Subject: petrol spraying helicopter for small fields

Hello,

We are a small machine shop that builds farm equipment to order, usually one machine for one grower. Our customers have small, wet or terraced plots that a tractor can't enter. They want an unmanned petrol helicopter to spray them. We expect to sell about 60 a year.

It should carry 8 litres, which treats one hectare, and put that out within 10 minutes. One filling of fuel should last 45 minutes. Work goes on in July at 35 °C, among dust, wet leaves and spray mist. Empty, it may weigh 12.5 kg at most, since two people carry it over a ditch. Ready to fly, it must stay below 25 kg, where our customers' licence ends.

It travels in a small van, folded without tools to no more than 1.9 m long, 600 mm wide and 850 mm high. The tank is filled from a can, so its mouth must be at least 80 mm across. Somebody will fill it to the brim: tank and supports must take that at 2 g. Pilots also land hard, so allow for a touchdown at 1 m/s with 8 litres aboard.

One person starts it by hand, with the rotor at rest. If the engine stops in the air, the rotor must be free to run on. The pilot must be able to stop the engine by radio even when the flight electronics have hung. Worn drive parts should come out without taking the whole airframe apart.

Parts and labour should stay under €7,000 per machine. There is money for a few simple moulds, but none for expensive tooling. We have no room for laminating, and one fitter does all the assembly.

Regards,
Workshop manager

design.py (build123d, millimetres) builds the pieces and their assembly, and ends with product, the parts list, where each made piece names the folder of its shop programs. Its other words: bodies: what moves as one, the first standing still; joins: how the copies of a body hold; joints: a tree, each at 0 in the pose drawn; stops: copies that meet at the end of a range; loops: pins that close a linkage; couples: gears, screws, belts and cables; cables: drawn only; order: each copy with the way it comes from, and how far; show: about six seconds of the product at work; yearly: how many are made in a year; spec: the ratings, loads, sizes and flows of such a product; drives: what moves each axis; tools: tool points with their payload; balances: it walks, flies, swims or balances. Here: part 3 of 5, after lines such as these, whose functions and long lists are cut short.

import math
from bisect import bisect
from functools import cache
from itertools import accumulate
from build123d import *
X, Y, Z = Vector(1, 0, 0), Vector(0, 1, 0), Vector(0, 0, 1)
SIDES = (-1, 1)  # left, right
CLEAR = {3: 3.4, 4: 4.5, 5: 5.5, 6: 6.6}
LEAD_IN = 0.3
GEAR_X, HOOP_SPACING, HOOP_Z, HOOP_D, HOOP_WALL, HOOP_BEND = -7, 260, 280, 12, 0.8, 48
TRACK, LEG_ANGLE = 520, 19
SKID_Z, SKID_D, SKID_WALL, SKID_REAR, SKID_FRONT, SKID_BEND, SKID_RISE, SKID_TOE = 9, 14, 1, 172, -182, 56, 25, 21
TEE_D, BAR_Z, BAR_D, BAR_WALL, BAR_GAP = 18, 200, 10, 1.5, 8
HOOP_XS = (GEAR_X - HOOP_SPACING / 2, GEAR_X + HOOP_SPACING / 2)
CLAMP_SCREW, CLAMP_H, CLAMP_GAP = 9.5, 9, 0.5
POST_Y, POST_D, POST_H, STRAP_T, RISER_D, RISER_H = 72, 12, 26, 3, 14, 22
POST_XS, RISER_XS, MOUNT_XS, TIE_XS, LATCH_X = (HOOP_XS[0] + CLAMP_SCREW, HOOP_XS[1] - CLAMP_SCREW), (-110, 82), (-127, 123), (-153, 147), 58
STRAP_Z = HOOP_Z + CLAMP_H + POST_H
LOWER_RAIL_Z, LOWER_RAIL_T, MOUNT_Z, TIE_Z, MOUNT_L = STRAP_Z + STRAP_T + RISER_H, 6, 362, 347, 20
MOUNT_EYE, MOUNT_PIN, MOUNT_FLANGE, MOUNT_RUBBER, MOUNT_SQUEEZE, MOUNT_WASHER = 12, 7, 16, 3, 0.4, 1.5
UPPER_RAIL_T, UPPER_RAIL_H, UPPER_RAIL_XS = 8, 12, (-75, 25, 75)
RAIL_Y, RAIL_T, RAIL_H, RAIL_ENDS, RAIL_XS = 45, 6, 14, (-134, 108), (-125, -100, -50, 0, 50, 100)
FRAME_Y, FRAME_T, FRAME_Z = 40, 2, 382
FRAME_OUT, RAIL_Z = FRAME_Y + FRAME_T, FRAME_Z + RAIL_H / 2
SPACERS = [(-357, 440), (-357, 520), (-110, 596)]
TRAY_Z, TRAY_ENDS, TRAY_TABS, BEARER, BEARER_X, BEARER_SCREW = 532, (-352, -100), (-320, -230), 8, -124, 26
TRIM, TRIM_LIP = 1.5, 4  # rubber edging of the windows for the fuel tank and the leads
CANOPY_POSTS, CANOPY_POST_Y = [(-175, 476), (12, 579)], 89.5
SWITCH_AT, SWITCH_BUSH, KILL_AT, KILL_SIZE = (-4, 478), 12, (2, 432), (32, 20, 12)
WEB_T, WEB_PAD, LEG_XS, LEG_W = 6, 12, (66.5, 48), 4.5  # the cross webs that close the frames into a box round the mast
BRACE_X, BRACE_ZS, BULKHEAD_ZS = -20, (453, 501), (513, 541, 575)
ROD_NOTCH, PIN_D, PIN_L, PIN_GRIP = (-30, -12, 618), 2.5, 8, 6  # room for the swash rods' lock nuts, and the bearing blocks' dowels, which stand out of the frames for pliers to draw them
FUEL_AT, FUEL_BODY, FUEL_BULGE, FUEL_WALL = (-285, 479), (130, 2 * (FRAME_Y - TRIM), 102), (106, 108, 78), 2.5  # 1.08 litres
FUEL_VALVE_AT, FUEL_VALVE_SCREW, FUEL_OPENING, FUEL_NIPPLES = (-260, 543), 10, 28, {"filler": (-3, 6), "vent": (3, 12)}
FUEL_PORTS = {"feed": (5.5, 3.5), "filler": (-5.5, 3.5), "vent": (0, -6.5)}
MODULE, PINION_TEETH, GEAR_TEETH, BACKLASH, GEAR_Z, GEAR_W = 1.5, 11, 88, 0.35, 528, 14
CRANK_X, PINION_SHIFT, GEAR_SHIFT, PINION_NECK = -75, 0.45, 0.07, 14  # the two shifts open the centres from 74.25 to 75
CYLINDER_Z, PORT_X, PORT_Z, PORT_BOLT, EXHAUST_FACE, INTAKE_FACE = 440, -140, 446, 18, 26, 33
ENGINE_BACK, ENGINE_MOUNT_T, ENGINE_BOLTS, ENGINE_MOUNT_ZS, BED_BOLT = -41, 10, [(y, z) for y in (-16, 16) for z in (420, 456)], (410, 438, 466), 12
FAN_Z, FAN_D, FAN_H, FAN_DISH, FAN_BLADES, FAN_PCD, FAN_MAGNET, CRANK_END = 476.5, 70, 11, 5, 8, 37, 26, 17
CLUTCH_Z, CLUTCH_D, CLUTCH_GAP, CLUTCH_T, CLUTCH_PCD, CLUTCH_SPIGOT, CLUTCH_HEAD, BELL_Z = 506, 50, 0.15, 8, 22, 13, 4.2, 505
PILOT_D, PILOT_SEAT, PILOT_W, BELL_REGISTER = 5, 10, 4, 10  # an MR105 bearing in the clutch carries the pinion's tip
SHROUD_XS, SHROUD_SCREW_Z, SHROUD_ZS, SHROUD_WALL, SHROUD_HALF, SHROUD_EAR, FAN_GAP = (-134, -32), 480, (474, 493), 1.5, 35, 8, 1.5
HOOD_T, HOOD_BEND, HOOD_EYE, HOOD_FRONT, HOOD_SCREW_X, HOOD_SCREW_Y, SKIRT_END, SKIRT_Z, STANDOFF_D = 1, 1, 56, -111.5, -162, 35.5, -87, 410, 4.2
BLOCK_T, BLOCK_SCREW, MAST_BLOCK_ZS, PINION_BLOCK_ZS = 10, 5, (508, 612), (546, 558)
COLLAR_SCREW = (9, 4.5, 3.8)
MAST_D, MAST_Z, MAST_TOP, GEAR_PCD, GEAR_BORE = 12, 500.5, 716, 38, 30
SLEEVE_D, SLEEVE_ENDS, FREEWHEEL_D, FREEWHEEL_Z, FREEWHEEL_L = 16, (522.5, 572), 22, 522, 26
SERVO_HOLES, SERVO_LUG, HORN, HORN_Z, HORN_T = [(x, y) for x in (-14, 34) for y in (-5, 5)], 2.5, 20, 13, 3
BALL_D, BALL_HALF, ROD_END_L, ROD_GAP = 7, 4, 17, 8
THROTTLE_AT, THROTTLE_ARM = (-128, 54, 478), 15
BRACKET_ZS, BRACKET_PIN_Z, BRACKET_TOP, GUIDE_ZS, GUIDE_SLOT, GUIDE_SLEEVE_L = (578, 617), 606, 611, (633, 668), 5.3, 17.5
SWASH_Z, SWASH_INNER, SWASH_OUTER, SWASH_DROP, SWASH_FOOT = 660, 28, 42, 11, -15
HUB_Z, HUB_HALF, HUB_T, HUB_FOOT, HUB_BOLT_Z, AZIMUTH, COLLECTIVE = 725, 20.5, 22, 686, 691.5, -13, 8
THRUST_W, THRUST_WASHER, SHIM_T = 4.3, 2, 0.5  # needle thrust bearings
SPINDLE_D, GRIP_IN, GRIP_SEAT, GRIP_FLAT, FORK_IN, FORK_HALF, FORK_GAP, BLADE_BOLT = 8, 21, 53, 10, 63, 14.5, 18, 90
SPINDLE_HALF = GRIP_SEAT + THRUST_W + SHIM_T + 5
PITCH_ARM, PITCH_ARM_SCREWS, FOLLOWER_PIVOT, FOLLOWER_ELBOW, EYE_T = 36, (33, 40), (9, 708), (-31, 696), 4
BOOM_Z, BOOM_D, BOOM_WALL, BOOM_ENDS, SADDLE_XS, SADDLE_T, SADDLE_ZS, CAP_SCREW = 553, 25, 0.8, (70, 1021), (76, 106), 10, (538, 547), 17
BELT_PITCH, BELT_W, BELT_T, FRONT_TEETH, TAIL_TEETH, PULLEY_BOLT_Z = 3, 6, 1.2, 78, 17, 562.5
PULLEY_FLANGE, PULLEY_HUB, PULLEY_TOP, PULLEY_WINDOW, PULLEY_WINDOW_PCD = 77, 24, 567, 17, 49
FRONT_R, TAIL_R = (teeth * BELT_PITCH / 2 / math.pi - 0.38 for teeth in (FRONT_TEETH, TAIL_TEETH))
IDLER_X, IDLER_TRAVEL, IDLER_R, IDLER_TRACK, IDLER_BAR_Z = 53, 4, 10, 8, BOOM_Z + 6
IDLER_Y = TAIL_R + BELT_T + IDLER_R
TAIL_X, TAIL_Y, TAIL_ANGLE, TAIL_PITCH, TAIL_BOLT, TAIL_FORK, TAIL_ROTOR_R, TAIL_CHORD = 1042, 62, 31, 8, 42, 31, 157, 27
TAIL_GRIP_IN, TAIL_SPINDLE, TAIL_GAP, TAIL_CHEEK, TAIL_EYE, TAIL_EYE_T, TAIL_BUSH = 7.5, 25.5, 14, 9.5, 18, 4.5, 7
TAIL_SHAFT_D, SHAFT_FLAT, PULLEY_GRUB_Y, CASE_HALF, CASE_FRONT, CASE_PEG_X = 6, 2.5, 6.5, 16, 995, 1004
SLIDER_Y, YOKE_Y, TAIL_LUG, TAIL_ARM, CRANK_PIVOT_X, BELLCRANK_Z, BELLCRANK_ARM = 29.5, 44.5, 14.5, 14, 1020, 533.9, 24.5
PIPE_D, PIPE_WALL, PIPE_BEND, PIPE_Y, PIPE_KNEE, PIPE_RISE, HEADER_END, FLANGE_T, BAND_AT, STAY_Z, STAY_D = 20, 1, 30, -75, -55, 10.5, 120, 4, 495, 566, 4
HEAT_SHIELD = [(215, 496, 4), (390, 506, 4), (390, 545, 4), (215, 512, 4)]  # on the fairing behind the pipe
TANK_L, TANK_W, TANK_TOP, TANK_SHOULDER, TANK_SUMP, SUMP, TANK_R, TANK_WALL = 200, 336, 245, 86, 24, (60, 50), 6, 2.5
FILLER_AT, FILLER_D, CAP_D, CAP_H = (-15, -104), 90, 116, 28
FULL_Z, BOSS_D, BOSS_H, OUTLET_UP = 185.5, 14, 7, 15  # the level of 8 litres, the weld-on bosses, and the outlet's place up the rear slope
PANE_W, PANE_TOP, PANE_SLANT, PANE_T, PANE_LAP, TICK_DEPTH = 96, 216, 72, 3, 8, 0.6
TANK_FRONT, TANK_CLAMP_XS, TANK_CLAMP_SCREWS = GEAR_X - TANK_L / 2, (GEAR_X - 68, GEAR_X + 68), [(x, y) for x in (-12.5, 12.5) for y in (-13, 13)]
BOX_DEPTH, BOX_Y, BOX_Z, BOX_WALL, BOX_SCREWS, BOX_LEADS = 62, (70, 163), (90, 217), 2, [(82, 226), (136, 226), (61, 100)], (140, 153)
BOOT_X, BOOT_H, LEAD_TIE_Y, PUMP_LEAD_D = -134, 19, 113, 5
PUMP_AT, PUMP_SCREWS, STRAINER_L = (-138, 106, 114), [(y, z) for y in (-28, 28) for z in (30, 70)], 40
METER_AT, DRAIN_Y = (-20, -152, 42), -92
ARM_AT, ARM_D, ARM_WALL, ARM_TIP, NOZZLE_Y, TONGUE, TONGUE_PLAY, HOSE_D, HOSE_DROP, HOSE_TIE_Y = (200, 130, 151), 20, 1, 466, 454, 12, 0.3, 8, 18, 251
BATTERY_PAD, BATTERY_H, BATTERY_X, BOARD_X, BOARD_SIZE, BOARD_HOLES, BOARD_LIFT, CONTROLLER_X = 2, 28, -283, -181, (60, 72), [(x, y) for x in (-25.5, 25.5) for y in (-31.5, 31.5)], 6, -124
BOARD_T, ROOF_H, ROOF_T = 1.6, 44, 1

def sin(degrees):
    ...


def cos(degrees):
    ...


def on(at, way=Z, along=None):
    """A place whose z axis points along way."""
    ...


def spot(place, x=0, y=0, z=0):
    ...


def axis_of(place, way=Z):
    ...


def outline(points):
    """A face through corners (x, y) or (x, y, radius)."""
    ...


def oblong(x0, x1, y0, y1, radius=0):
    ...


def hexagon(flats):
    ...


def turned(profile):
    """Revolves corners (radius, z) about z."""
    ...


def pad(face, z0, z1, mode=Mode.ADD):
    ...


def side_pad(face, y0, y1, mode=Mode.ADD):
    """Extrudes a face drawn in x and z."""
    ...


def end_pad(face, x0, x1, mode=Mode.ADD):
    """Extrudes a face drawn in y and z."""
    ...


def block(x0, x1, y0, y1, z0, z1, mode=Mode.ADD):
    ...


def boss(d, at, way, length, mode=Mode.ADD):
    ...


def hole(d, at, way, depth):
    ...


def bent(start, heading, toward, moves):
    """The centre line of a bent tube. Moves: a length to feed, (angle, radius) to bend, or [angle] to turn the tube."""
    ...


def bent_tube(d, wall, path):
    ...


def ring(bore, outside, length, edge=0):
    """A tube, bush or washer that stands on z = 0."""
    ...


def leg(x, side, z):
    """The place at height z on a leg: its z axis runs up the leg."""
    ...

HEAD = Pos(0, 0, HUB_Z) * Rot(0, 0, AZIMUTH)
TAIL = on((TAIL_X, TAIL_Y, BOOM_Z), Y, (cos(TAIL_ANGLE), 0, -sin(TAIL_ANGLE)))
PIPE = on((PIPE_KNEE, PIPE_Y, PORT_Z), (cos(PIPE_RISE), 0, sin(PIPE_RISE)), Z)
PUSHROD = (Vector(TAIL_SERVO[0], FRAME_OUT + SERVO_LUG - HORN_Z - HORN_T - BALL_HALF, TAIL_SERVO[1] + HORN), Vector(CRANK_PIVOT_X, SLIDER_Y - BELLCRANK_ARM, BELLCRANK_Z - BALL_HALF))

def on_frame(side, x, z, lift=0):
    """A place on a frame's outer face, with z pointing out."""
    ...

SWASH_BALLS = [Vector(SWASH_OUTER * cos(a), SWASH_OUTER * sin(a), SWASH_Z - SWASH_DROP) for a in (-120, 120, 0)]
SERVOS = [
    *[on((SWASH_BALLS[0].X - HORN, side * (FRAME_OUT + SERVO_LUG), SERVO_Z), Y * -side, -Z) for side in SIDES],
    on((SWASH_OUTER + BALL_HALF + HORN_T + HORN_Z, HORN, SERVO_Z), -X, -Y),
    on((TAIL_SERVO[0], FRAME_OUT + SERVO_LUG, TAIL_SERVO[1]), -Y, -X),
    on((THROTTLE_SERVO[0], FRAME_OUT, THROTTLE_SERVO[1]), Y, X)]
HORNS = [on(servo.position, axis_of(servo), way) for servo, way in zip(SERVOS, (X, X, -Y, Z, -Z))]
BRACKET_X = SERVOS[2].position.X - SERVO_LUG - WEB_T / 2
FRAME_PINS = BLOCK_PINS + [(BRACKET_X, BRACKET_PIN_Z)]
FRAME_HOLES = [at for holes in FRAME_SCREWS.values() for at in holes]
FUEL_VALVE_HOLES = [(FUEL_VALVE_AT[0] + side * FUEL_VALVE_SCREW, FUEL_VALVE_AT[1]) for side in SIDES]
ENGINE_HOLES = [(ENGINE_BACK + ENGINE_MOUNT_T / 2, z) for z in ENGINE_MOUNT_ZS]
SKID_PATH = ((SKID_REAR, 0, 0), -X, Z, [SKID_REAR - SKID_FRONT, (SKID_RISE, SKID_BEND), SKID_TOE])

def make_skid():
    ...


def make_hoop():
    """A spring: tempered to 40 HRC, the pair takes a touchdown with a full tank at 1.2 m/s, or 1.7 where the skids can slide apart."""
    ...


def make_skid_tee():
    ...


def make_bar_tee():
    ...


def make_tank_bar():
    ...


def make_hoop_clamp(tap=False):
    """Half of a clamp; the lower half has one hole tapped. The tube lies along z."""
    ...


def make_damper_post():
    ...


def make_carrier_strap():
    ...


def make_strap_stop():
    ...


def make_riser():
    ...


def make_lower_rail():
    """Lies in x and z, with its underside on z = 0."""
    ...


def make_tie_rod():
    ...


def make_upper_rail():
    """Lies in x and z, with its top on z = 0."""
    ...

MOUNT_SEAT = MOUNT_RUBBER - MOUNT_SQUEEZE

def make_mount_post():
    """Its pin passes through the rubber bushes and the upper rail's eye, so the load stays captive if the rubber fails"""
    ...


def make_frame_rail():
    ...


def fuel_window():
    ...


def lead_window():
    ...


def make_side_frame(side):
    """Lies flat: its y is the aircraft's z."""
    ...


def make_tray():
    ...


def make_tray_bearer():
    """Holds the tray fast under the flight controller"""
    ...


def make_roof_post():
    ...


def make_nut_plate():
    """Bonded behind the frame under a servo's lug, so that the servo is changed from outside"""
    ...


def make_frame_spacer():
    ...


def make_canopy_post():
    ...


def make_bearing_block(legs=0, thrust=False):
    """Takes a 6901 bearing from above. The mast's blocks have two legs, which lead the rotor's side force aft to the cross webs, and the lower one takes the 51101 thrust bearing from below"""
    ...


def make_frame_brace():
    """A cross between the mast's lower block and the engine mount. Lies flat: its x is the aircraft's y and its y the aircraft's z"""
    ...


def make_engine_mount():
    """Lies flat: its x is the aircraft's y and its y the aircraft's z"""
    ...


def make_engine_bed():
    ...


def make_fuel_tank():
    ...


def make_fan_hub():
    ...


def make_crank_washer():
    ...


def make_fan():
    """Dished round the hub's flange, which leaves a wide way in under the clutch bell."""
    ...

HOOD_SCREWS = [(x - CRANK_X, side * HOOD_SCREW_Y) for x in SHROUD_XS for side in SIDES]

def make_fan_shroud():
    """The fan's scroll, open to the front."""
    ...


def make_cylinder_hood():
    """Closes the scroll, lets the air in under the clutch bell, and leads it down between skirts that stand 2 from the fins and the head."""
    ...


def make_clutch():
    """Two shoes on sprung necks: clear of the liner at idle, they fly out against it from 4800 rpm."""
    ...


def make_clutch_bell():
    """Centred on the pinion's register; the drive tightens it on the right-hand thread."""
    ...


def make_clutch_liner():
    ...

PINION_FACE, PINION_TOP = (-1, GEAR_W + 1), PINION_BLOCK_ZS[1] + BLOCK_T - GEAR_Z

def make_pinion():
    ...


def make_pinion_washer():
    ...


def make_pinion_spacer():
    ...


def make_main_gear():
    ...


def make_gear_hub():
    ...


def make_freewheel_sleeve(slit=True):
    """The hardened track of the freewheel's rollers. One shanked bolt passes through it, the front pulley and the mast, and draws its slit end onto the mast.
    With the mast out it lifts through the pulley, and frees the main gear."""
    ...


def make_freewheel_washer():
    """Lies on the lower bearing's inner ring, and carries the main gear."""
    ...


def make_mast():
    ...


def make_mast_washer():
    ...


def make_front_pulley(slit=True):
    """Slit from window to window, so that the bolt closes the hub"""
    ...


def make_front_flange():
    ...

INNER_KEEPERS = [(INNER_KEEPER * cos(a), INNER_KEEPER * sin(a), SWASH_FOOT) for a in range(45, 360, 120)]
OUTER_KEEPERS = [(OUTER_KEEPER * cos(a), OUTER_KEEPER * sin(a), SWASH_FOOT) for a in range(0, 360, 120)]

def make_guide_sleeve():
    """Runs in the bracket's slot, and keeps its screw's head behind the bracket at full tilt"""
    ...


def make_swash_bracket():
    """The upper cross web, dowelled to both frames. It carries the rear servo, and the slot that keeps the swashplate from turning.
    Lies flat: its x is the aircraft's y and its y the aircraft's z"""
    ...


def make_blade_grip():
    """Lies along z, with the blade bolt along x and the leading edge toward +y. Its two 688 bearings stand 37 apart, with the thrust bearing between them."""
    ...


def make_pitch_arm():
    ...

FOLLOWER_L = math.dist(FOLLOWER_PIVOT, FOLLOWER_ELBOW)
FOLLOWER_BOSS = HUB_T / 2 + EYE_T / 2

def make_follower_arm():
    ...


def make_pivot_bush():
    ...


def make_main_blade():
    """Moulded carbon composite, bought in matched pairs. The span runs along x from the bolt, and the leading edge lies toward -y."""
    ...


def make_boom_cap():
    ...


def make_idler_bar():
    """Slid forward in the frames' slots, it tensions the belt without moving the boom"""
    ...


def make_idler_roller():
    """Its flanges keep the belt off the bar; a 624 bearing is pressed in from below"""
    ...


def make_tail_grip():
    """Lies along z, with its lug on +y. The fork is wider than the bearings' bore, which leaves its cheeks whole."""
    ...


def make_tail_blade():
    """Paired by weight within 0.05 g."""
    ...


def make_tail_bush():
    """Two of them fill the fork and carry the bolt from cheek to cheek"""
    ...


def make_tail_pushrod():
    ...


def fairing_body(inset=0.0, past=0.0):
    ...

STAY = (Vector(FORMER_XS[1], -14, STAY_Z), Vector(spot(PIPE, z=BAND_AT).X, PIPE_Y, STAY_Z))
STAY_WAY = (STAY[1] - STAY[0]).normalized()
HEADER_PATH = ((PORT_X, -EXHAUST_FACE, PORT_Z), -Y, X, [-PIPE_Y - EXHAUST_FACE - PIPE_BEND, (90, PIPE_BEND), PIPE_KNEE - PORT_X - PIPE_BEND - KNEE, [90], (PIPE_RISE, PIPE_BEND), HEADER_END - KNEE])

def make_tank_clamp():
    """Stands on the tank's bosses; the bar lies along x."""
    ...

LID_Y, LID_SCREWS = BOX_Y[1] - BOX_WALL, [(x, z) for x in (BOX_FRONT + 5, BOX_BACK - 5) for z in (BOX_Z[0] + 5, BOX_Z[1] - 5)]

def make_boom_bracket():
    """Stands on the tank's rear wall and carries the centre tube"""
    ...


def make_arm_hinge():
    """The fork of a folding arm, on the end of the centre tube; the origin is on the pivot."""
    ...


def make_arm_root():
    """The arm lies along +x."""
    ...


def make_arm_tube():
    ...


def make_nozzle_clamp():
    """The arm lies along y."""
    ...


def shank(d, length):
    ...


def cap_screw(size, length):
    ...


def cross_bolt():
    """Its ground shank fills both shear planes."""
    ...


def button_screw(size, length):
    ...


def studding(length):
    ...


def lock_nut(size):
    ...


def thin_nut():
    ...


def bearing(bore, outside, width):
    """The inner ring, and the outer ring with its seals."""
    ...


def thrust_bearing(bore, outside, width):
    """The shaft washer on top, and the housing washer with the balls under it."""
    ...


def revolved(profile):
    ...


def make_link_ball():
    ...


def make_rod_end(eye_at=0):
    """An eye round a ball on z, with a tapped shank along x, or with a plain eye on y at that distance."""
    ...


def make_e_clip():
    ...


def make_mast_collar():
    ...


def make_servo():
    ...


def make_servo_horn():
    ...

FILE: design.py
ENGINE_THREADS = [
    *[(Vector(ENGINE_BACK - CRANK_X, y, z), -X) for y, z in ENGINE_BOLTS],
    *[(Vector(RAIL_XS[0] - CRANK_X, side * BED_BOLT, FRAME_Z + RAIL_H), Z) for side in SIDES],
    *[(Vector(PORT_X - CRANK_X, y, PORT_Z + dz), Y * (1 if y < 0 else -1)) for y in (-EXHAUST_FACE, INTAKE_FACE) for dz in (-PORT_BOLT, PORT_BOLT)]]


def make_engine():
    """Crankcase, finned cylinder, ports and pull starter; the crank stands on z, and the slanted plug is reached from below."""
    port, bed, plug = PORT_X - CRANK_X, RAIL_XS[0] - CRANK_X, on((-100, 0, CYLINDER_Z - 6), -X - Z)
    with BuildPart() as engine:
        turned([(0, 385), (28, 385), (33, 390), (33, 404), (30, 404), (30, 418), (32, 420), (32, 466), (28, 470), (15, 470), (15, 475.5), (0, 475.5)])
        end_pad(oblong(-23, 23, 412, 464, 5), 0, ENGINE_BACK - CRANK_X)
        end_pad(oblong(-27, 27, 412, 468, 5), -48, -18)
        block(bed - 6, bed + 6, -19, 19, FRAME_Z + RAIL_H, 414)
        boss(46, (-40, 0, CYLINDER_Z), -X, 68)
        for x in range(-106, -50, 6):
            end_pad(oblong(-33, 33, CYLINDER_Z - 33, CYLINDER_Z + 33, 8), x, x + 1.6)
        side_pad(oblong(port - 12, port + 12, PORT_Z - 25, PORT_Z + 25, 8), -EXHAUST_FACE, INTAKE_FACE)
        block(port - 17, port + 17, -40, -EXHAUST_FACE, PORT_Z - 27, PORT_Z + 30, Mode.SUBTRACT)
        boss(12, plug.position, axis_of(plug), 26)
        boss(18, spot(plug, z=24), axis_of(plug), 17)
        boss(8, (0, 25, 411), Y, 28)
        boss(11, (-16, 56, 411), X, 32)
        hole(18, (port, -EXHAUST_FACE, PORT_Z), Y, 10)
        hole(12, (port, INTAKE_FACE, PORT_Z), -Y, 12)
        hole(14.1, (0, 0, 476), -Z, 56)
        for at, way in ENGINE_THREADS:
            hole(5, at, way, 12)
    return engine.part


def make_crankshaft():
    with BuildPart() as crank:
        turned([(0, 420.1), (7, 420.1), (7, FAN_Z), (4.99, FAN_Z), (4.99, FAN_Z + CRANK_END), (3, FAN_Z + CRANK_END), (3, FAN_Z + 1), (0, FAN_Z + 1)])
        block(4, 6.1, -1.49, 1.49, FAN_Z + 2, FAN_Z + CRANK_END - 2)
    return crank.part


def make_carburettor():
    """With its insulator and air filter."""
    x, y, z = THROTTLE_AT
    with BuildPart() as carburettor:
        side_pad(oblong(PORT_X - 12, PORT_X + 12, PORT_Z - 24, PORT_Z + 24, 8), INTAKE_FACE, INTAKE_FACE + 4)
        side_pad(oblong(PORT_X - 16, PORT_X + 19, PORT_Z - 12.5, PORT_Z + 12.5, 3), INTAKE_FACE + 4, 66)
        side_pad(oblong(PORT_X - 14, PORT_X + 34, PORT_Z - 12.5, PORT_Z + 12.5, 12), 66, 80)
        boss(10, (x, y, PORT_Z), Z, z - PORT_Z - 0.3)
        boss(4, (PORT_X - 16, 56, PORT_Z - 4), -X, 7)
        hole(12, (PORT_X, INTAKE_FACE, PORT_Z), Y, 30)
        hole(6.06, THROTTLE_AT, -Z, 24)
        for dz in (-PORT_BOLT, PORT_BOLT):
            hole(CLEAR[5], (PORT_X, INTAKE_FACE, PORT_Z + dz), Y, 4)
    return carburettor.part


def make_throttle_lever():
    with BuildPart() as lever:
        pad(oblong(-4.5, 4.5, -4.5, THROTTLE_ARM + 4.5, 4.4), 0, 3)
        boss(6, (0, 0, 0), -Z, 23.9)
        hole(3, (0, THROTTLE_ARM, 0), Z, 3)
    return lever.part


def make_belt():
    """Its back only: round the front pulley and the idlers, a quarter turn down the boom, and round the tail pulley; its teeth are not drawn"""
    start, end = BOOM_ENDS[0] + 2, BOOM_ENDS[1] + 4
    wrap = math.degrees(math.atan2(IDLER_Y, IDLER_X) + math.acos((FRONT_R + BELT_T + IDLER_R) / math.hypot(IDLER_X, IDLER_Y)))
    with BuildPart() as belt:
        for grow, mode in ((BELT_T, Mode.ADD), (0, Mode.SUBTRACT)):
            big, small, edges = FRONT_R + grow, IDLER_R + BELT_T - grow, []
            for s in SIDES:
                arc = [Vector(IDLER_X - small * cos(a), s * (IDLER_Y - small * sin(a))) for a in (wrap, (wrap + 90) / 2, 90)]
                edges += [Edge.make_line((big * cos(wrap), s * big * sin(wrap)), arc[0]), Edge.make_three_point_arc(*arc), Edge.make_line(arc[2], (start, arc[2].Y))]
            edges += [Edge.make_three_point_arc(*[(big * cos(a), big * sin(a)) for a in (wrap, 180, -wrap)]), Edge.make_line((start, -TAIL_R - grow), (start, TAIL_R + grow))]
            pad(Face(Wire(edges)), -BELT_W / 2, BELT_W / 2, mode)
            r = TAIL_R + grow
            side_pad(outline([(end, -r), (TAIL_X + r, -r, r), (TAIL_X + r, r, r), (end, r)]), -BELT_W / 2, BELT_W / 2, mode)
        for s in SIDES:
            strand = Pos(start, 0, 0) * (Plane.YZ * oblong(s * TAIL_R, s * (TAIL_R + BELT_T), -BELT_W / 2, BELT_W / 2))
            add(Solid.extrude_linear_with_rotation(strand, (start, 0, 0), (end - start, 0, 0), 90))
    return belt.part


def make_tuned_pipe():
    ribs = [p for z in (*range(276, 332, 7), *range(346, 396, 7)) for p in ((33, z), (32, z + 1.2), (32, z + 2.3), (33, z + 3.5))]
    with BuildPart() as pipe:
        turned([(9, HEADER_END + 2), (10, HEADER_END + 2), (10, 142), (15.5, 142), (15.5, 162), (14.5, 163), (33, 262, 40), *ribs, (33, 408, 20), (22, 456, 30), (22, 540, 14),
                (0, 540), (0, 539), (21, 539, 13), (21, 456), (31, 408), (31, 264), (13.5, 163), (9, 146)])
        outlet = on((-7, 8, 522), (-0.5, 0.55, 0.65), -X)
        stinger = bent(outlet.position, axis_of(outlet), axis_of(outlet, X), [14, (45, 16), 14])
        sweep(Face(Wire.make_circle(6.5, Plane(stinger @ 0, z_dir=stinger % 0))), stinger)
        sweep(Face(Wire.make_circle(5.5, Plane(stinger @ 0, z_dir=stinger % 0))), stinger, mode=Mode.SUBTRACT)
    return pipe.part


def make_pipe_coupler():
    ribs = [p for z in range(113, 138, 5) for p in ((16.5, z), (14, z + 0.5), (14, z + 2), (16.5, z + 2.5))]
    return revolved([(10, 97), (13, 97), (13, 101), (16.5, 101), (16.5, 106), (13.5, 106), (13.5, 110), (16.5, 110), *ribs, (16.5, 141), (10, 141)])


def make_pipe_band():
    top = STAY[1]
    with BuildPart() as band:
        add(PIPE * Pos(0, 0, BAND_AT - 5) * ring(44, 45, 10))
        boss(STAY_D + 2, top - STAY_WAY * 8, STAY_WAY, 14)
        boss(4, top, -Z, 7.3)
        hole(44, spot(PIPE, z=BAND_AT - 20), axis_of(PIPE), 40)
        hole(STAY_D, top - STAY_WAY * 8, STAY_WAY, 14)
    return band.part


def make_header_wrap():
    """From the first bend on, where the header passes under the canopy."""
    start, heading, toward, moves = HEADER_PATH
    return bent_tube(PIPE_D + 4, 2.3, bent(Vector(start) + heading * moves[0], heading, toward, [*moves[1:5], 44]))


def make_heat_shield():
    with BuildPart() as shield:
        add(fairing_body(-1).mirror(Plane.XZ))
        side_pad(outline(HEAT_SHIELD), -60, -10, Mode.INTERSECT)
        add(fairing_body(0, 2).mirror(Plane.XZ), mode=Mode.SUBTRACT)
    return shield.part


def make_edge_trim(window):
    """A channel round a window of the frame."""
    grown = lambda by: Face(window.outer_wire().offset_2d(by))
    with BuildPart() as trim:
        pad(window, 0, FRAME_T)
        for z in (-TRIM, FRAME_T):
            pad(grown(TRIM_LIP), z, z + TRIM)
        pad(grown(-TRIM), -TRIM, FRAME_T + TRIM, Mode.SUBTRACT)
    return trim.part


def make_fuel_stopper():
    """Its screw draws two plates together, which swell the rubber behind the tank's wall."""
    with BuildPart() as stopper:
        turned([(0, -8), (9.5, -8), (9.5, -7), (11.2, -5.5), (11.2, -3.5), (10.3, -FUEL_WALL), (10.3, 0), (13, 0), (13, 3), (2.75, 3), (2.75, 5), (0, 5)])
        for at in FUEL_PORTS.values():
            boss(3.5, (*at, -11), Z, 19)
    return stopper.part


def make_fuel_valve():
    """Two self-closing ports, to fill and to return the overflow to the can; it stands over the tank's highest level"""
    with BuildPart() as valve:
        pad(oblong(-15, 15, -6, 6, 2), 0, 16)
        for side in SIDES:
            boss(9, (side * 5.5, 0, 16), Z, 6)
            hole(3, (side * FUEL_VALVE_SCREW, 0, 0), Z, 8)
        for y, z in FUEL_NIPPLES.values():
            boss(3.5, (-15, y, z), -X, 7)
    return valve.part


def make_filler_cap():
    with BuildPart() as cap:
        turned([(50, 4), (CAP_D / 2, 4), (CAP_D / 2, 4 + CAP_H, 4), (1, 4 + CAP_H), (1, 2 + CAP_H), (FILLER_D / 2, 2 + CAP_H), (FILLER_D / 2, 25), (50, 25)])
        for a in range(0, 360, 30):
            hole(40, ((CAP_D / 2 + 18.5) * cos(a), (CAP_D / 2 + 18.5) * sin(a), 10), Z, CAP_H)
    return cap.part


def make_pump():
    with BuildPart() as pump:
        pad(oblong(-22, 22, -22, 22, 6), -18, 20)
        boss(38, (0, 0, 20), Z, 66)
        end_pad(oblong(-32, 32, 24, 76, 4), -22, -18.5)
        for side in SIDES:
            hole(10, (0, side * 22, 0), Y * -side, 9)
        for y, z in PUMP_SCREWS:
            hole(CLEAR[3], (-22, y, z), X, 4)
    return pump.part


def make_suction_strainer():
    """Screws into the pump's inlet; its bowl twists off the mesh, and the hose is pushed into the bowl's end"""
    end = STRAINER_L
    return revolved([(2.5, -7), (4.4, -7), (5, -6.4), (5, 0), (13, 0), (13, 8), (12, 8), (12, 27, 3), (6.5, 27), (6.5, end), (4, end), (4, end - 9), (2.5, end - 9), (2.5, 24), (10, 24), (10, 3), (2.5, 3)])


SPOUT_Z, SPOUT_L = 8, 22

def make_pickup_fitting():
    """An elbow low on the tank's rear slope, with its push-in port toward +x"""
    with BuildPart() as fitting:
        turned([(0, -TANK_WALL), (6, -TANK_WALL), (6, 0), (10, 0), (10, 2), (6.5, 2), (6.5, SPOUT_Z + 6, 2), (0, SPOUT_Z + 6)])
        boss(11, (0, 0, SPOUT_Z), X, SPOUT_L)
        hole(6, (0, 0, -TANK_WALL), Z, TANK_WALL + SPOUT_Z + 3.5)
        hole(5, (0, 0, SPOUT_Z), X, SPOUT_L)
        hole(HOSE_D, (SPOUT_L, 0, SPOUT_Z), -X, 9)
    return fitting.part


def make_flow_meter():
    with BuildPart() as meter:
        boss(44, (-6, 0, 0), X, 8)
        boss(40, (-18, 0, 0), X, 36)
        for a in range(30, 360, 60):
            boss(7, (-16, 19 * sin(a), 19 * cos(a)), X, 32)
        boss(11, (-32, 0, 0), X, 64)
        side_pad(oblong(-6, 6, 15, 31, 4), -1, 3)
        hole(5, (-32, 0, 0), X, 64)
        hole(3.2, (0, -1, 26.5), Y, 4)
    return meter.part


def make_nozzle_body():
    """With its inlet toward +y, and a diaphragm check valve on the slant."""
    slant = Vector(0, cos(35), -sin(35))
    with BuildPart() as nozzle:
        turned([(0, -14), (3.2, -14), (4, -15), (4, -22), (9, -22), (9, -74), (11, -75), (11, -82), (0, -82)])
        boss(13.5, (0, -27, -31), Y, 66)
        boss(22, (0, 0, -42), slant, 30)
        boss(31, Vector(0, 0, -42) + slant * 26, slant, 17)
        for a in range(0, 360, 60):
            boss(7, spot(on(Vector(0, 0, -42) + slant * 27, slant), 15 * cos(a), 15 * sin(a)), slant, 15)
        hole(10, (0, 39, -31), -Y, 8)
        hole(5, (0, 39, -31), -Y, 39)
        hole(5, (0, 0, -82), Z, 51)
    return nozzle.part


def make_nozzle_tip():
    with BuildPart() as tip:
        turned([(0.6, -82), (11, -82), (11, -78), (14.5, -78), (14.5, -92), (12, -101), (7, -106), (0.6, -106)])
        side_pad(outline([(-19, -80), (19, -80), (17, -101, 3), (-17, -101, 3)]), -1.5, 1.5)
        hole(22, (0, 0, -82), Z, 4)
        hole(1.2, (0, 0, -106), Z, 25)
    return tip.part


def make_push_fitting(length):
    with BuildPart() as fitting:
        turned([(2.5, -7), (4.4, -7), (5, -6.4), (5, 0), (6.5, 0), (6.5, length - 3), (5, length - 3), (5, length - 1.5), (6.8, length - 1.5), (6.8, length), (4, length), (4, length - 9), (2.5, length - 9)])
        pad(hexagon(13) - Face(Wire.make_circle(3)), 0, 4)
    return fitting.part


def make_clamp_lever():
    with BuildPart() as lever:
        turned(shank(5, 32) + [(6, 0), (6, 9, 2), (0, 9)])
        boss(5.5, (0, 0, 5), X, 50)
        add(on((0, 0, 5), X) * revolved([(0, 44), (3.5, 44), (4.5, 62), (5.5, 64), (5.5, 72, 3), (0, 72)]))
    return lever.part


def make_rubber_mount():
    """One of the two bushes in an eye; z = 0 is the rail's face."""
    bore, eye, end = MOUNT_PIN / 2 - 0.1, MOUNT_EYE / 2 + 0.15, 0.2 - UPPER_RAIL_T / 2
    return revolved([(bore, end), (eye - 0.5, end), (eye, end + 0.5), (eye, 0), (MOUNT_FLANGE / 2, 0), (MOUNT_FLANGE / 2, MOUNT_RUBBER), (bore, MOUNT_RUBBER)])


def make_lead_boot():
    bore = PUMP_LEAD_D / 2
    return revolved([(bore, -BOX_WALL - 2), (4.2, -BOX_WALL - 2), (5, -BOX_WALL), (4, -BOX_WALL), (4, 0), (5.5, 0), (5.5, 3), (4.5, 4), (3.3, BOOT_H), (bore, BOOT_H)])


LEAD_AHEAD = math.sqrt((HOOP_D + PUMP_LEAD_D) ** 2 - PUMP_LEAD_D ** 2) / 2


def make_lead_tie():
    """Lies round the hoop on y, and the pump's two leads in front of it."""
    with BuildPart() as tie:
        for grow, mode in ((1, Mode.ADD), (0, Mode.SUBTRACT)):
            big, small = HOOP_D / 2 + grow, PUMP_LEAD_D / 2 + grow
            side_pad(outline([(big, big, big - 0.01), (-LEAD_AHEAD - small, big, small + 1), (-LEAD_AHEAD - small, -big, small + 1), (big, -big, big - 0.01)]), -2, 2, mode)
        block(-6, -1, -2.5, 2.5, HOOP_D / 2 + 0.5, HOOP_D / 2 + 4.5)
    return tie.part


def make_switch():
    """Its lever is pulled out before it will move; z = 0 is the frame's outer face"""
    bush = SWITCH_BUSH / 2
    return revolved([(0, -22), (8, -22), (8, -FRAME_T), (bush, -FRAME_T), (bush, 8), (2, 8), (2, 11), (4.5, 11), (3.5, 25, 2), (0, 25)])


def make_switch_nut():
    with BuildPart() as nut:
        pad(hexagon(15), 0, 3)
        hole(SWITCH_BUSH, (0, 0, 0), Z, 3)
    return nut.part


def make_hose_tie():
    """Lies round a tube on y and the hose under it."""
    with BuildPart() as tie:
        for grow, mode in ((1, Mode.ADD), (0, Mode.SUBTRACT)):
            big, small, lean = ARM_D / 2 + grow, HOSE_D / 2 + grow, (ARM_D - HOSE_D) / 2 / HOSE_DROP
            out = math.sqrt(1 - lean ** 2)
            boss(2 * big, (0, -2, 0), Y, 4, mode)
            boss(2 * small, (0, -2, -HOSE_DROP), Y, 4, mode)
            side_pad(outline([(big * out, -big * lean), (-big * out, -big * lean), (-small * out, -HOSE_DROP - small * lean), (small * out, -HOSE_DROP - small * lean)]), -2, 2, mode)
    return tie.part


def make_hose_tee():
    with BuildPart() as tee:
        for way, waist in ((-Y, HOSE_D), (Y, HOSE_D), (-Z, HOSE_D - 0.5)):
            boss(waist, (0, 0, 0), way, 14)
            boss(2 * HOSE_DROP - ARM_D, way * 13, way, 13)
            hole(HOSE_D, way * 17, way, 9)
        hole(5, (0, -17, 0), Y, 34)
        hole(4.5, (0, 0, 0), -Z, 17)
    return tee.part


def make_battery_strap():
    with BuildPart() as strap:
        end_pad(oblong(-22.5, 22.5, -FRAME_T - 1, BATTERY_PAD + BATTERY_H + 1, 1) - oblong(-21.5, 21.5, -FRAME_T, BATTERY_PAD + BATTERY_H), -10, 10)
    return strap.part


def case(length, width, height, radius=3):
    """A closed unit that stands on z = 0."""
    with BuildPart() as unit:
        pad(oblong(-length / 2, length / 2, -width / 2, width / 2, radius), 0, height)
    return unit.part


# ---------------------------------------------------------------- Places


def on_frames(points, lift=0):
    return [on_frame(side, x, z, lift) for side in SIDES for x, z in points]


def flip(place):
    return place * Rot(180, 0, 0)


def up(place, z):
    return place * Pos(0, 0, z)


FRAMES = [Pos(0, y, 0) * Rot(90, 0, 0) for y in (-FRAME_Y, FRAME_OUT)]
SKIDS = [Pos(GEAR_X, side * TRACK / 2, SKID_Z) for side in SIDES]
SKID_ENDS = [skid * on(end, way) for skid in SKIDS for path in [bent(*SKID_PATH)] for end, way in ((path @ 0, X), (path @ 1, path % 1))]
SKID_TEES = [leg(x, side, SKID_Z) for side in SIDES for x in HOOP_XS]
BAR_TEES = [leg(x, side, BAR_Z) * Rot(0, 0, turn) for x, turn in zip(HOOP_XS, (0, 180)) for side in SIDES]
TANK_CLAMPS = [on((x, side * (TANK_W / 2 + BOSS_H), BAR_Z), Y * side) for side in SIDES for x in TANK_CLAMP_XS]
HOOP_CLAMPS = [on((x, side * POST_Y, HOOP_Z), Y * end, X * -(half * end)) for half in (1, -1) for side in SIDES for x, end in zip(HOOP_XS, SIDES)]
POSTS = [Pos(x, side * POST_Y, HOOP_Z + CLAMP_H) for side in SIDES for x in POST_XS]
CLAMP_BOLTS = [Pos(2 * hoop - x, side * POST_Y, HOOP_Z + CLAMP_H) for side in SIDES for x, hoop in zip(POST_XS, HOOP_XS)]
RISERS = [Pos(x, side * POST_Y, STRAP_Z + STRAP_T) for side in SIDES for x in RISER_XS]
STRAP_STOPS = [Pos(LATCH_X, side * POST_Y, STRAP_Z + STRAP_T) for side in SIDES]
MOUNTS = [on((x, side * (RAIL_Y + UPPER_RAIL_T / 2), MOUNT_Z), Y * side) for side in SIDES for x in MOUNT_XS]
MOUNT_BUSHES = [place for at in MOUNTS for place in (at, flip(up(at, -UPPER_RAIL_T)))]
MOUNT_ENDS = [up(at, MOUNT_SEAT) for at in MOUNT_BUSHES[1::2]]
CRADLE_SCREWS = [on((x, side * (POST_Y + LOWER_RAIL_T / 2), z), Y * side) for side in SIDES for x, z in [(x, MOUNT_Z) for x in MOUNT_XS] + [(x, TIE_Z) for x in TIE_XS]]
UPPER_RAIL_SCREWS = [on((x, side * RAIL_Y, FRAME_Z - UPPER_RAIL_H), -Z) for side in SIDES for x in UPPER_RAIL_XS]
RAIL_NUTS = [on((x, side * FRAME_Y, RAIL_Z), Y * -side) for side in SIDES for x in (RAIL_XS[1], RAIL_XS[2], RAIL_XS[4])]
FRAME_SPACERS = [on((x, -FRAME_Y, z), Y) for x, z in SPACERS + [(RAIL_XS[3], RAIL_Z), (RAIL_XS[5], RAIL_Z)]]
POST_FEET = on_frames(CANOPY_POSTS)
POST_TIPS = on_frames(CANOPY_POSTS, CANOPY_POST_Y - FRAME_OUT)

CRANK, MAST = Pos(CRANK_X, 0, 0), Rot(0, 0, AZIMUTH)
BLOCKS = [*[Pos(0, 0, z) for z in MAST_BLOCK_ZS], flip(up(CRANK, PINION_BLOCK_ZS[0] + BLOCK_T)), up(CRANK, PINION_BLOCK_ZS[1])]
BLOCK_BEARINGS = [up(place, BLOCK_T - 6) for place in BLOCKS]
COLLAR = up(BLOCKS[1], BLOCK_T)
THRUST = flip(Pos(0, 0, MAST_Z + 9))
FAN = up(CRANK, FAN_Z + 4)
FAN_SCREWS = [FAN * Rot(0, 0, a) * Pos(FAN_PCD / 2, 0, 3) for a in range(45, 360, 90)]
CLUTCH_SCREWS = [CRANK * Pos(0, side * CLUTCH_PCD / 2, CLUTCH_Z + CLUTCH_T - CLUTCH_HEAD) for side in SIDES]
HOOD_STANDOFFS = [on((HOOD_SCREW_X, side * SHROUD_HALF, SHROUD_SCREW_Z), Y * side) for side in SIDES]
PILOT_BEARING = up(CRANK, CLUTCH_Z + CLUTCH_T - PILOT_W)
GEAR_SCREWS = [Rot(0, 0, a) * Pos(GEAR_PCD / 2, 0, GEAR_Z + 6) for a in range(0, 360, 60)]
ENGINE_PLACES = [CRANK * on(at, -way) for at, way in ENGINE_THREADS]
IDLERS = [Pos(IDLER_X, side * IDLER_Y, BOOM_Z - 2.5) for side in SIDES]
SADDLES = [on((x, 0, BOOM_Z), X, Y) for x in SADDLE_XS]
CAP_SCREWS = [Pos(x, side * CAP_SCREW, BOOM_Z + 9) for x in SADDLE_XS for side in SIDES]

SWASH = Pos(0, 0, SWASH_Z)
KEEPERS = [flip(SWASH * MAST * Pos(*at)) for at in INNER_KEEPERS] + [flip(SWASH * Pos(*at)) for at in OUTER_KEEPERS]
ARMS = [HEAD * Rot(0, 0, turn) for turn in (0, 180)]
FEATHERED = [arm * Rot(-COLLECTIVE, 0, 0) for arm in ARMS]
GRIPS = [place * on((0, 0, 0), X, Z) for place in FEATHERED]
GRIP_BEARINGS = [up(grip, z) for grip in GRIPS for z in (GRIP_IN, SPINDLE_HALF - 5)]
BLADES = [place * Pos(BLADE_BOLT, 0, 0) for place in FEATHERED]
PITCH_ARM_BOLTS = [grip * on((0, GRIP_FLAT + 4, z), Y) for grip in GRIPS for z in PITCH_ARM_SCREWS]
PIVOT, ELBOW = (Vector(x, 0, z - HUB_Z) for x, z in (FOLLOWER_PIVOT, FOLLOWER_ELBOW))
FOLLOWER_ARMS = [arm * on(PIVOT - Y * (HUB_T / 2 + 0.1 + EYE_T), Y, ELBOW - PIVOT) for arm in ARMS]
FOLLOWER_BALLS = [arm * on((-SWASH_INNER, 0, SWASH_Z - HUB_Z), -X) for arm in ARMS]

TAIL_AXIS = up(TAIL, -TAIL_Y)
TAIL_ARMS = [TAIL * Rot(0, 0, turn) for turn in (0, 180)]
TAIL_GRIPS = [arm * on((0, 0, 0), X, -Z) for arm in TAIL_ARMS]
TAIL_GRIP_BEARINGS = [up(grip, z) for grip in TAIL_GRIPS for z in (TAIL_GRIP_IN, TAIL_SPINDLE - 4)]
TAIL_BLADES = [flip(arm * Rot(-TAIL_PITCH, 0, 0) * Pos(TAIL_BOLT, 0, 0)) for arm in TAIL_ARMS]
TAIL_BUSHES = [place for blade in TAIL_BLADES for place in (blade, flip(blade))]
TAIL_BALLS = [arm * on((TAIL_LUG, TAIL_ARM, 0), Y, -Z) for arm in TAIL_ARMS]
TAIL_BEARINGS = [on((TAIL_X, side * (CASE_HALF - 5), BOOM_Z), Y * side) for side in SIDES]
CLIPS = [on((TAIL_X, side * (CASE_HALF + 0.1), BOOM_Z), Y * side, -X) for side in SIDES]
CASE_PEGS = [on((CASE_PEG_X, side * CASE_HALF, BOOM_Z), Y * side) for side in SIDES]
TAIL_PULLEY, TAIL_HUB = TAIL_AXIS * on((0, 0, 0), -Z, -Y), TAIL * on((0, 0, 0), X, Z)
HUB_GRUB, PULLEY_GRUB = TAIL_HUB * on((0, SHAFT_FLAT + 4, 0), Y), TAIL_PULLEY * on((SHAFT_FLAT + 6, 0, -PULLEY_GRUB_Y), X)
STUD, SOCKET = on((TAIL_X, SLIDER_Y, BOOM_Z - 14), -Z), Pos(TAIL_X, SLIDER_Y, BELLCRANK_Z + EYE_T / 2)
# Pivots: the two follower arms, their links, the two tail links and the bellcrank
BUSHES = [
    *[arm * on(PIVOT - Y * HUB_T / 2, -Y) for arm in ARMS],
    *[place * Pos(FOLLOWER_L, 0, FOLLOWER_BOSS) for place in FOLLOWER_ARMS],
    *[arm * on((TAIL_LUG - EYE_T / 2 - 0.1, TAIL_ARM, YOKE_Y - TAIL_Y), X) for arm in TAIL_ARMS],
    on((CRANK_PIVOT_X, SLIDER_Y, BELLCRANK_Z + EYE_T + 0.1), -Z)]
FOLLOWER_REACH = (spot(ARMS[0], *ELBOW) - FOLLOWER_BALLS[0].position).length

SERVO_SCREWS = [flip(servo * Pos(*at)) for servo in (SERVOS[0], SERVOS[1], SERVOS[3]) for at in SERVO_HOLES] + [SERVOS[4] * Pos(*at, SERVO_LUG) for at in SERVO_HOLES]
NUT_PLATES = [flip(Pos((b.position - a.position) / 2) * up(a, -SERVO_LUG - FRAME_T)) for a, b in zip(SERVO_SCREWS[::2], SERVO_SCREWS[1::2])]
REAR_SERVO_SCREWS = [flip(SERVOS[2] * Pos(*at)) for at in SERVO_HOLES]
# Both balls of each rod, with z toward the screw's head: three swash rods, two pitch links, the tail rod and the throttle rod
RODS = [
    *[(flip(horn * Pos(HORN, 0, HORN_Z - BALL_HALF)), on(ball, (ball.X, ball.Y, 0))) for horn, ball in zip(HORNS, SWASH_BALLS[:2])],
    (HORNS[2] * Pos(HORN, 0, HORN_Z + HORN_T + BALL_HALF), on(SWASH_BALLS[2], X)),
    *[(place * on((0, -PITCH_ARM, 0), -X), arm * on((0, -SWASH_INNER, SWASH_Z - HUB_Z), -Y)) for place, arm in zip(FEATHERED, ARMS)],
    (HORNS[3] * Pos(HORN, 0, HORN_Z + HORN_T + BALL_HALF), on(PUSHROD[1], -Z)),
    (HORNS[4] * Pos(HORN, 0, HORN_Z + HORN_T + BALL_HALF), on(Vector(THROTTLE_AT) + Vector(0, THROTTLE_ARM, 3 + BALL_HALF)))]
BALLS = [ball for rod in RODS for ball in rod]


def toward(ball, target):
    """The place of an eye on a ball, with its shank pointing at target."""
    return on(ball.position, target - ball.position, axis_of(ball)) * on((0, 0, 0), X, Z)


def rod_length(number):
    return round((RODS[number][0].position - RODS[number][1].position).length - 2 * ROD_GAP)


ROD_ENDS = [toward(a, b.position) for rod in RODS for a, b in (rod, rod[::-1])]
ROD_STARTS = [end * on((ROD_GAP, 0, 0), -X) for end in ROD_ENDS]
ROD_NUTS = [end * on((ROD_END_L, 0, 0), X, Y) for end in ROD_ENDS]
SHORT_BALLS, LONG_BALLS, GUIDE_BALL = (1, 3, 5, 11, 12, 13, 14), (2, 4, 7, 8, 9, 10), 6
SHORT_SCREWS = [up(BALLS[n - 1], BALL_HALF) for n in SHORT_BALLS]
LONG_SCREWS = [up(ball, BALL_HALF) for ball in [BALLS[n - 1] for n in LONG_BALLS] + FOLLOWER_BALLS + TAIL_BALLS]

ARM_PIVOTS = [Pos(ARM_AT[0], side * ARM_AT[1], ARM_AT[2]) for side in SIDES]
NOZZLE_CLAMPS = [Pos(ARM_AT[0], side * NOZZLE_Y, ARM_AT[2]) for side in SIDES]
NOZZLES = [place * Rot(0, 0, turn) for place, turn in zip(NOZZLE_CLAMPS, (0, 180))]
NOZZLE_INLETS = [place * on((0, 39, -31), Y) for place in NOZZLES]
PUMP_OUTLET, STRAINER = (Pos(*PUMP_AT) * on((0, side * 22, 0), Y * side) for side in SIDES)
HOSE_TIES = [Pos(ARM_AT[0], side * y, ARM_AT[2]) for y in (HOSE_TIE_Y, 10) for side in SIDES]
HOSE_TEE = Pos(ARM_AT[0], 0, ARM_AT[2] - HOSE_DROP)
PUMP_BOLTS = [Pos(*PUMP_AT) * on((-18.5, y, z), X) for y, z in PUMP_SCREWS]
LID_BOLTS = [on((x, BOX_Y[1], z), Y) for x, z in LID_SCREWS]
BOOTS = [Pos(BOOT_X, y, BOX_Z[1]) for y in BOX_LEADS]
LEAD_TIE, PANE = Pos(HOOP_XS[0], LEAD_TIE_Y, HOOP_Z), on((TANK_FRONT, 0, PANE_TOP), -X, -Z)
METER_SCREW = Pos(*METER_AT) * on((0, -1, 26.5), -Y)
FILLER = Pos(*FILLER_AT, TANK_TOP)
FUEL_VALVE, SWITCH, KILL_SWITCH = (on_frame(1, *at) for at in (FUEL_VALVE_AT, SWITCH_AT, KILL_AT))
TRAY_TOP = TRAY_Z + FRAME_T
BOARD_POSTS = [Pos(BOARD_X + x, y, TRAY_TOP) for x, y in BOARD_HOLES]
ROOF_Z = TRAY_TOP + BOARD_LIFT + BOARD_T + ROOF_H
STOPPER = on((FUEL_AT[0] + 25, FUEL_BULGE[1] / 2, FUEL_AT[1] + 10), Y)

if __name__ == "__main__":
    skid, hoop, skid_tee, bar_tee, tank_bar, tank_clamp = make_skid(), make_hoop(), make_skid_tee(), make_bar_tee(), make_tank_bar(), make_tank_clamp()
    upper_clamp, lower_clamp = make_hoop_clamp(), make_hoop_clamp(tap=True)
    post, strap, stop, riser, lower_rail, tie_rod, upper_rail, rail = make_damper_post(), make_carrier_strap(), make_strap_stop(), make_riser(), make_lower_rail(), make_tie_rod(), make_upper_rail(), make_frame_rail()
    spacer, canopy_post, bearing_block, boom_cap, board_spacer = make_frame_spacer(), make_canopy_post(), make_bearing_block(), make_boom_cap(), ring(CLEAR[3], 6, BOARD_LIFT)
    grip, pitch_arm, follower_arm, bush, blade, standoff = make_blade_grip(), make_pitch_arm(), make_follower_arm(), make_pivot_bush(), make_main_blade(), ring(3, STANDOFF_D, FRAME_Y - SHROUD_HALF)
    tail_grip, tail_blade, boom_bracket, arm_hinge, arm_root = make_tail_grip(), make_tail_blade(), make_boom_bracket(), make_arm_hinge(), make_arm_root()
    arm_tube, nozzle_clamp, hose_tie, insert, rod_nut = make_arm_tube(), make_nozzle_clamp(), make_hose_tie(), revolved([(4, -8), (4.5, -8), (4.5, 0), (4, 0)]), thin_nut()
    frame_pin, tail_bush, nut_plate, roller, roof_post = ring(0, PIN_D, PIN_L + PIN_GRIP, 0.2), make_tail_bush(), make_nut_plate(), make_idler_roller(), make_roof_post()
    mount_post, mount_washer, tail_shim, boot = make_mount_post(), ring(4.3, MOUNT_FLANGE, MOUNT_WASHER), ring(5, 7.5, SHIM_T), make_lead_boot()
    fuel_trim, lead_trim = make_edge_trim(fuel_window()), make_edge_trim(lead_window())
    servo, horn, ball, rod_end, follower_link, tail_link = make_servo(), make_servo_horn(), make_link_ball(), make_rod_end(), make_rod_end(FOLLOWER_REACH), make_rod_end(TAIL_Y - YOKE_Y)
    mount, nozzle, tip, inlet, lever, clip = make_rubber_mount(), make_nozzle_body(), make_nozzle_tip(), make_push_fitting(16), make_clamp_lever(), make_e_clip()
    skid_plug = revolved([(0, -10), (5.5, -10), (6.2, -9), (6.2, 0), (7, 0), (7, 4, 3.5), (0, 4)])
    tank_boss = revolved([(0, 0), (BOSS_D / 2, 0), (BOSS_D / 2, BOSS_H - 0.5), (BOSS_D / 2 - 0.5, BOSS_H), (1.5, BOSS_H), (1.5, 1), (0, 1)])
    grommet = revolved([(2.75, 0), (6, 0), (6, 2), (4, 2), (4, 4), (6, 4), (6, 6), (2.75, 6)])
    front_knob, rear_knob = (revolved(shank(3, 7) + [(2.75, 0), (2.75, 6), (d / 2, 6), (d / 2, 9, 1.2), (0, 9)]) for d in (9, 11))
    damper, shim, magnet, washer_3, washer_5 = ring(7.8, 14.4, 7, 0.5), ring(8, 10.5, SHIM_T), ring(0, 4, 2), ring(3.2, 7, 0.5), ring(5.3, 10, 1)
    assembly = Compound(children=[
        FRAMES[0] * make_side_frame(-1),  # Left frame-1
        FRAMES[1] * make_side_frame(1),  # Right frame-1
        *[at * fuel_trim for at in FRAMES],  # Tank edge trim
        *[at * lead_trim for at in FRAMES],  # Lead edge trim
        Pos(0, 0, TRAY_Z) * make_tray(),  # Tray-1
        Pos(BEARER_X, 0, TRAY_Z) * make_tray_bearer(),  # Tray bearer-1
        *[Pos(BEARER_X, side * BEARER_SCREW, TRAY_TOP) * cap_screw(3, 8) for side in SIDES],  # Tray screw, thread lock
        *[at * spacer for at in FRAME_SPACERS],  # Frame spacer
        *[at * cap_screw(3, 8) for at in on_frames(FRAME_HOLES)],  # Frame screw, thread lock
        *[up(flip(at), -PIN_GRIP) * frame_pin for at in on_frames(FRAME_PINS)],  # Frame pin
        on((BRACE_X, 0, 0), X, Y) * make_frame_brace(),  # Frame brace-1
        *[Pos(0, side * RAIL_Y, FRAME_Z) * rail for side in SIDES],  # Frame rail
        *[at * button_screw(3, 14) for at in on_frames([(x, RAIL_Z) for x in RAIL_XS], RAIL_T)],  # Rail screw, thread lock
        *[at * lock_nut(3) for at in RAIL_NUTS],  # Rail nut
        *[at * canopy_post for at in POST_FEET],  # Canopy post
        *[flip(up(at, -FRAME_T)) * cap_screw(3, 8) for at in POST_FEET],  # Canopy post screw, thread lock
        Pos(FUEL_AT[0], 0, FUEL_AT[1]) * make_fuel_tank(),  # Fuel tank-1
        STOPPER * make_fuel_stopper(),  # Fuel stopper-1
        FUEL_VALVE * make_fuel_valve(),  # Fuel filler valve-1
        *[flip(on_frame(1, *at, -FRAME_T)) * cap_screw(3, 8) for at in FUEL_VALVE_HOLES],  # Fuel valve screw, thread lock
        CRANK * make_engine(),  # Engine-1
        CRANK * make_crankshaft(),  # Crankshaft-1
        on((ENGINE_BACK, 0, 0), X, Y) * make_engine_mount(),  # Engine mount-1
        Pos(RAIL_XS[0], 0, FRAME_Z) * make_engine_bed(),  # Engine bed-1
        *[up(at, ENGINE_MOUNT_T) * cap_screw(5, 20) for at in ENGINE_PLACES[:4]],  # Engine bolt, thread lock
        *[up(at, RAIL_H - 5.5) * cap_screw(5, 16) for at in ENGINE_PLACES[4:6]],  # Bed bolt, thread lock
        *[up(at, FLANGE_T) * cap_screw(5, 12) for at in ENGINE_PLACES[6:]],  # Port bolt, thread lock
        *[at * cap_screw(4, 10) for at in on_frames(ENGINE_HOLES)],  # Engine mount screw, thread lock
        make_carburettor(),  # Carburettor-1
        Pos(*THROTTLE_AT) * make_throttle_lever(),  # Throttle lever-1
        up(CRANK, FAN_Z) * make_fan_hub(),  # Fan hub-1
        FAN * make_fan(),  # Cooling fan-1
        *[at * cap_screw(3, 6) for at in FAN_SCREWS],  # Fan screw, thread lock
        *[FAN * Pos(0, side * FAN_MAGNET, -FAN_DISH) * magnet for side in SIDES],  # Governor magnet
        CRANK * Pos(0, FAN_MAGNET - 0.5, 470) * case(10, 4.5, 4.5, 1),  # Speed sensor-1
        up(CRANK, FAN_Z + CRANK_END + 0.5) * make_crank_washer(),  # Crank washer-1
        up(CRANK, FAN_Z + CRANK_END + 3.5) * cap_screw(6, 16),  # Crank screw, thread lock-1
        CRANK * make_fan_shroud(),  # Fan shroud-1
        CRANK * make_cylinder_hood(),  # Cylinder hood-1
        *[at * standoff for at in HOOD_STANDOFFS],  # Hood standoff
        *[CRANK * Pos(*at, SHROUD_ZS[1] + HOOD_T) * button_screw(3, 6) for at in HOOD_SCREWS],  # Hood screw, thread lock
        up(CRANK, CLUTCH_Z) * make_clutch(),  # Clutch-1
        *[at * cap_screw(4, 12) for at in CLUTCH_SCREWS],  # Clutch screw, thread lock
        PILOT_BEARING * bearing(PILOT_D, PILOT_SEAT, PILOT_W)[0],  # Pilot bearing inner-1
        PILOT_BEARING * bearing(PILOT_D, PILOT_SEAT, PILOT_W)[1],  # Pilot bearing outer-1
        up(CRANK, BELL_Z) * make_clutch_bell(),  # Clutch bell-1

        up(CRANK, BELL_Z) * make_clutch_liner(),  # Clutch liner-1
        up(CRANK, GEAR_Z) * Rot(0, 0, 180 / PINION_TEETH) * make_pinion(),  # Pinion-1
        up(CRANK, PINION_BLOCK_ZS[0] + 6) * make_pinion_spacer(),  # Pinion spacer-1
        up(CRANK, GEAR_Z + PINION_TOP) * make_pinion_washer(),  # Pinion washer-1
        up(CRANK, GEAR_Z + PINION_TOP + 3) * lock_nut(8),  # Pinion nut-1
        BLOCKS[0] * make_bearing_block(LEG_XS[0], thrust=True),  # Lower mast block-1
        BLOCKS[1] * make_bearing_block(LEG_XS[1]),  # Upper mast block-1
        *[at * bearing_block for at in BLOCKS[2:]],  # Bearing block
        *[at * bearing(12, 24, 6)[0] for at in BLOCK_BEARINGS],  # Block bearing inner
        *[at * bearing(12, 24, 6)[1] for at in BLOCK_BEARINGS],  # Block bearing outer
        THRUST * thrust_bearing(12, 26, 9)[0],  # Mast thrust shaft washer-1
        THRUST * thrust_bearing(12, 26, 9)[1],  # Mast thrust housing washer-1
        up(MAST, MAST_Z) * make_mast(),  # Mast-1
        Pos(0, 0, MAST_Z - 3) * make_mast_washer(),  # Mast washer-1
        flip(Pos(0, 0, MAST_Z - 3)) * cap_screw(6, 16),  # Mast screw, thread lock-1
        COLLAR * make_mast_collar(),  # Mast collar-1
        COLLAR * on(COLLAR_SCREW, Y) * cap_screw(3, 12),  # Collar screw, thread lock-1
        up(MAST, SLEEVE_ENDS[0]) * make_freewheel_sleeve(),  # Freewheel sleeve-1
        up(BLOCKS[0], BLOCK_T) * make_freewheel_washer(),  # Freewheel washer-1
        Pos(0, 0, FREEWHEEL_Z) * ring(SLEEVE_D, FREEWHEEL_D, FREEWHEEL_L, LEAD_IN),  # Freewheel-1
        Pos(0, 0, FREEWHEEL_Z) * make_gear_hub(),  # Gear hub-1
        Pos(0, 0, GEAR_Z) * make_main_gear(),  # Main gear-1
        *[at * cap_screw(3, 12) for at in GEAR_SCREWS],  # Gear screw, thread lock
        up(MAST, BOOM_Z) * make_front_pulley(),  # Front pulley-1
        up(MAST, BOOM_Z + 3.5) * make_front_flange(),  # Front flange-1
        MAST * on((0, -PULLEY_HUB / 2, PULLEY_BOLT_Z), -Y) * cross_bolt(),  # Pulley bolt-1
        MAST * on((0, PULLEY_HUB / 2, PULLEY_BOLT_Z), Y) * lock_nut(4),  # Pulley nut-1
        Pos(0, 0, BOOM_Z) * make_belt(),  # Tail belt-1
        Pos(IDLER_X, 0, IDLER_BAR_Z) * make_idler_bar(),  # Idler bar-1
        *[at * bearing(4, 13, 5)[0] for at in IDLERS],  # Idler inner
        *[at * bearing(4, 13, 5)[1] for at in IDLERS],  # Idler outer
        *[up(at, 2.5) * roller for at in IDLERS],  # Idler roller
        *[flip(at) * cap_screw(4, 12) for at in IDLERS],  # Idler screw, thread lock
        on((BRACKET_X, 0, 0), X, Y) * make_swash_bracket(),  # Swash bracket-1
        *[at * servo for at in SERVOS[:3]],  # Swash servo
        *[at * horn for at in HORNS[:3]],  # Swash horn
        SERVOS[3] * servo,  # Tail servo-1
        HORNS[3] * horn,  # Tail horn-1
        SERVOS[4] * servo,  # Throttle servo-1
        HORNS[4] * horn,  # Throttle horn-1
        *[at * cap_screw(3, 8) for at in SERVO_SCREWS],  # Servo screw, thread lock
        *[at * nut_plate for at in NUT_PLATES],  # Nut plate
        *[at * cap_screw(3, 8) for at in REAR_SERVO_SCREWS],  # Rear servo screw, thread lock
        *[at * ball for at in BALLS],  # Rod ball
        *[at * rod_end for at in ROD_ENDS],  # Rod end
        *[at * rod_nut for at in ROD_NUTS],  # Rod lock nut
        *[ROD_STARTS[2 * k] * studding(rod_length(0)) for k in range(3)],  # Swash rod
        *[ROD_STARTS[2 * k] * studding(rod_length(3)) for k in (3, 4)],  # Pitch rod
        *[at * studding(30) for at in ROD_STARTS[10:12]],  # Pushrod stud
        ROD_ENDS[10] * on((ROD_END_L + 2, 0, 0), X) * make_tail_pushrod(),  # Tail pushrod-1
        ROD_STARTS[12] * studding(rod_length(6)),  # Throttle rod-1
        *[at * cap_screw(3, 12) for at in SHORT_SCREWS],  # Horn ball screw, thread lock
        *[at * cap_screw(3, 14) for at in LONG_SCREWS],  # Arm ball screw, thread lock
        up(BALLS[GUIDE_BALL - 1], BALL_HALF) * make_guide_sleeve(),  # Guide sleeve-1
        up(BALLS[GUIDE_BALL - 1], BALL_HALF + GUIDE_SLEEVE_L) * cap_screw(3, 30),  # Guide screw, thread lock-1
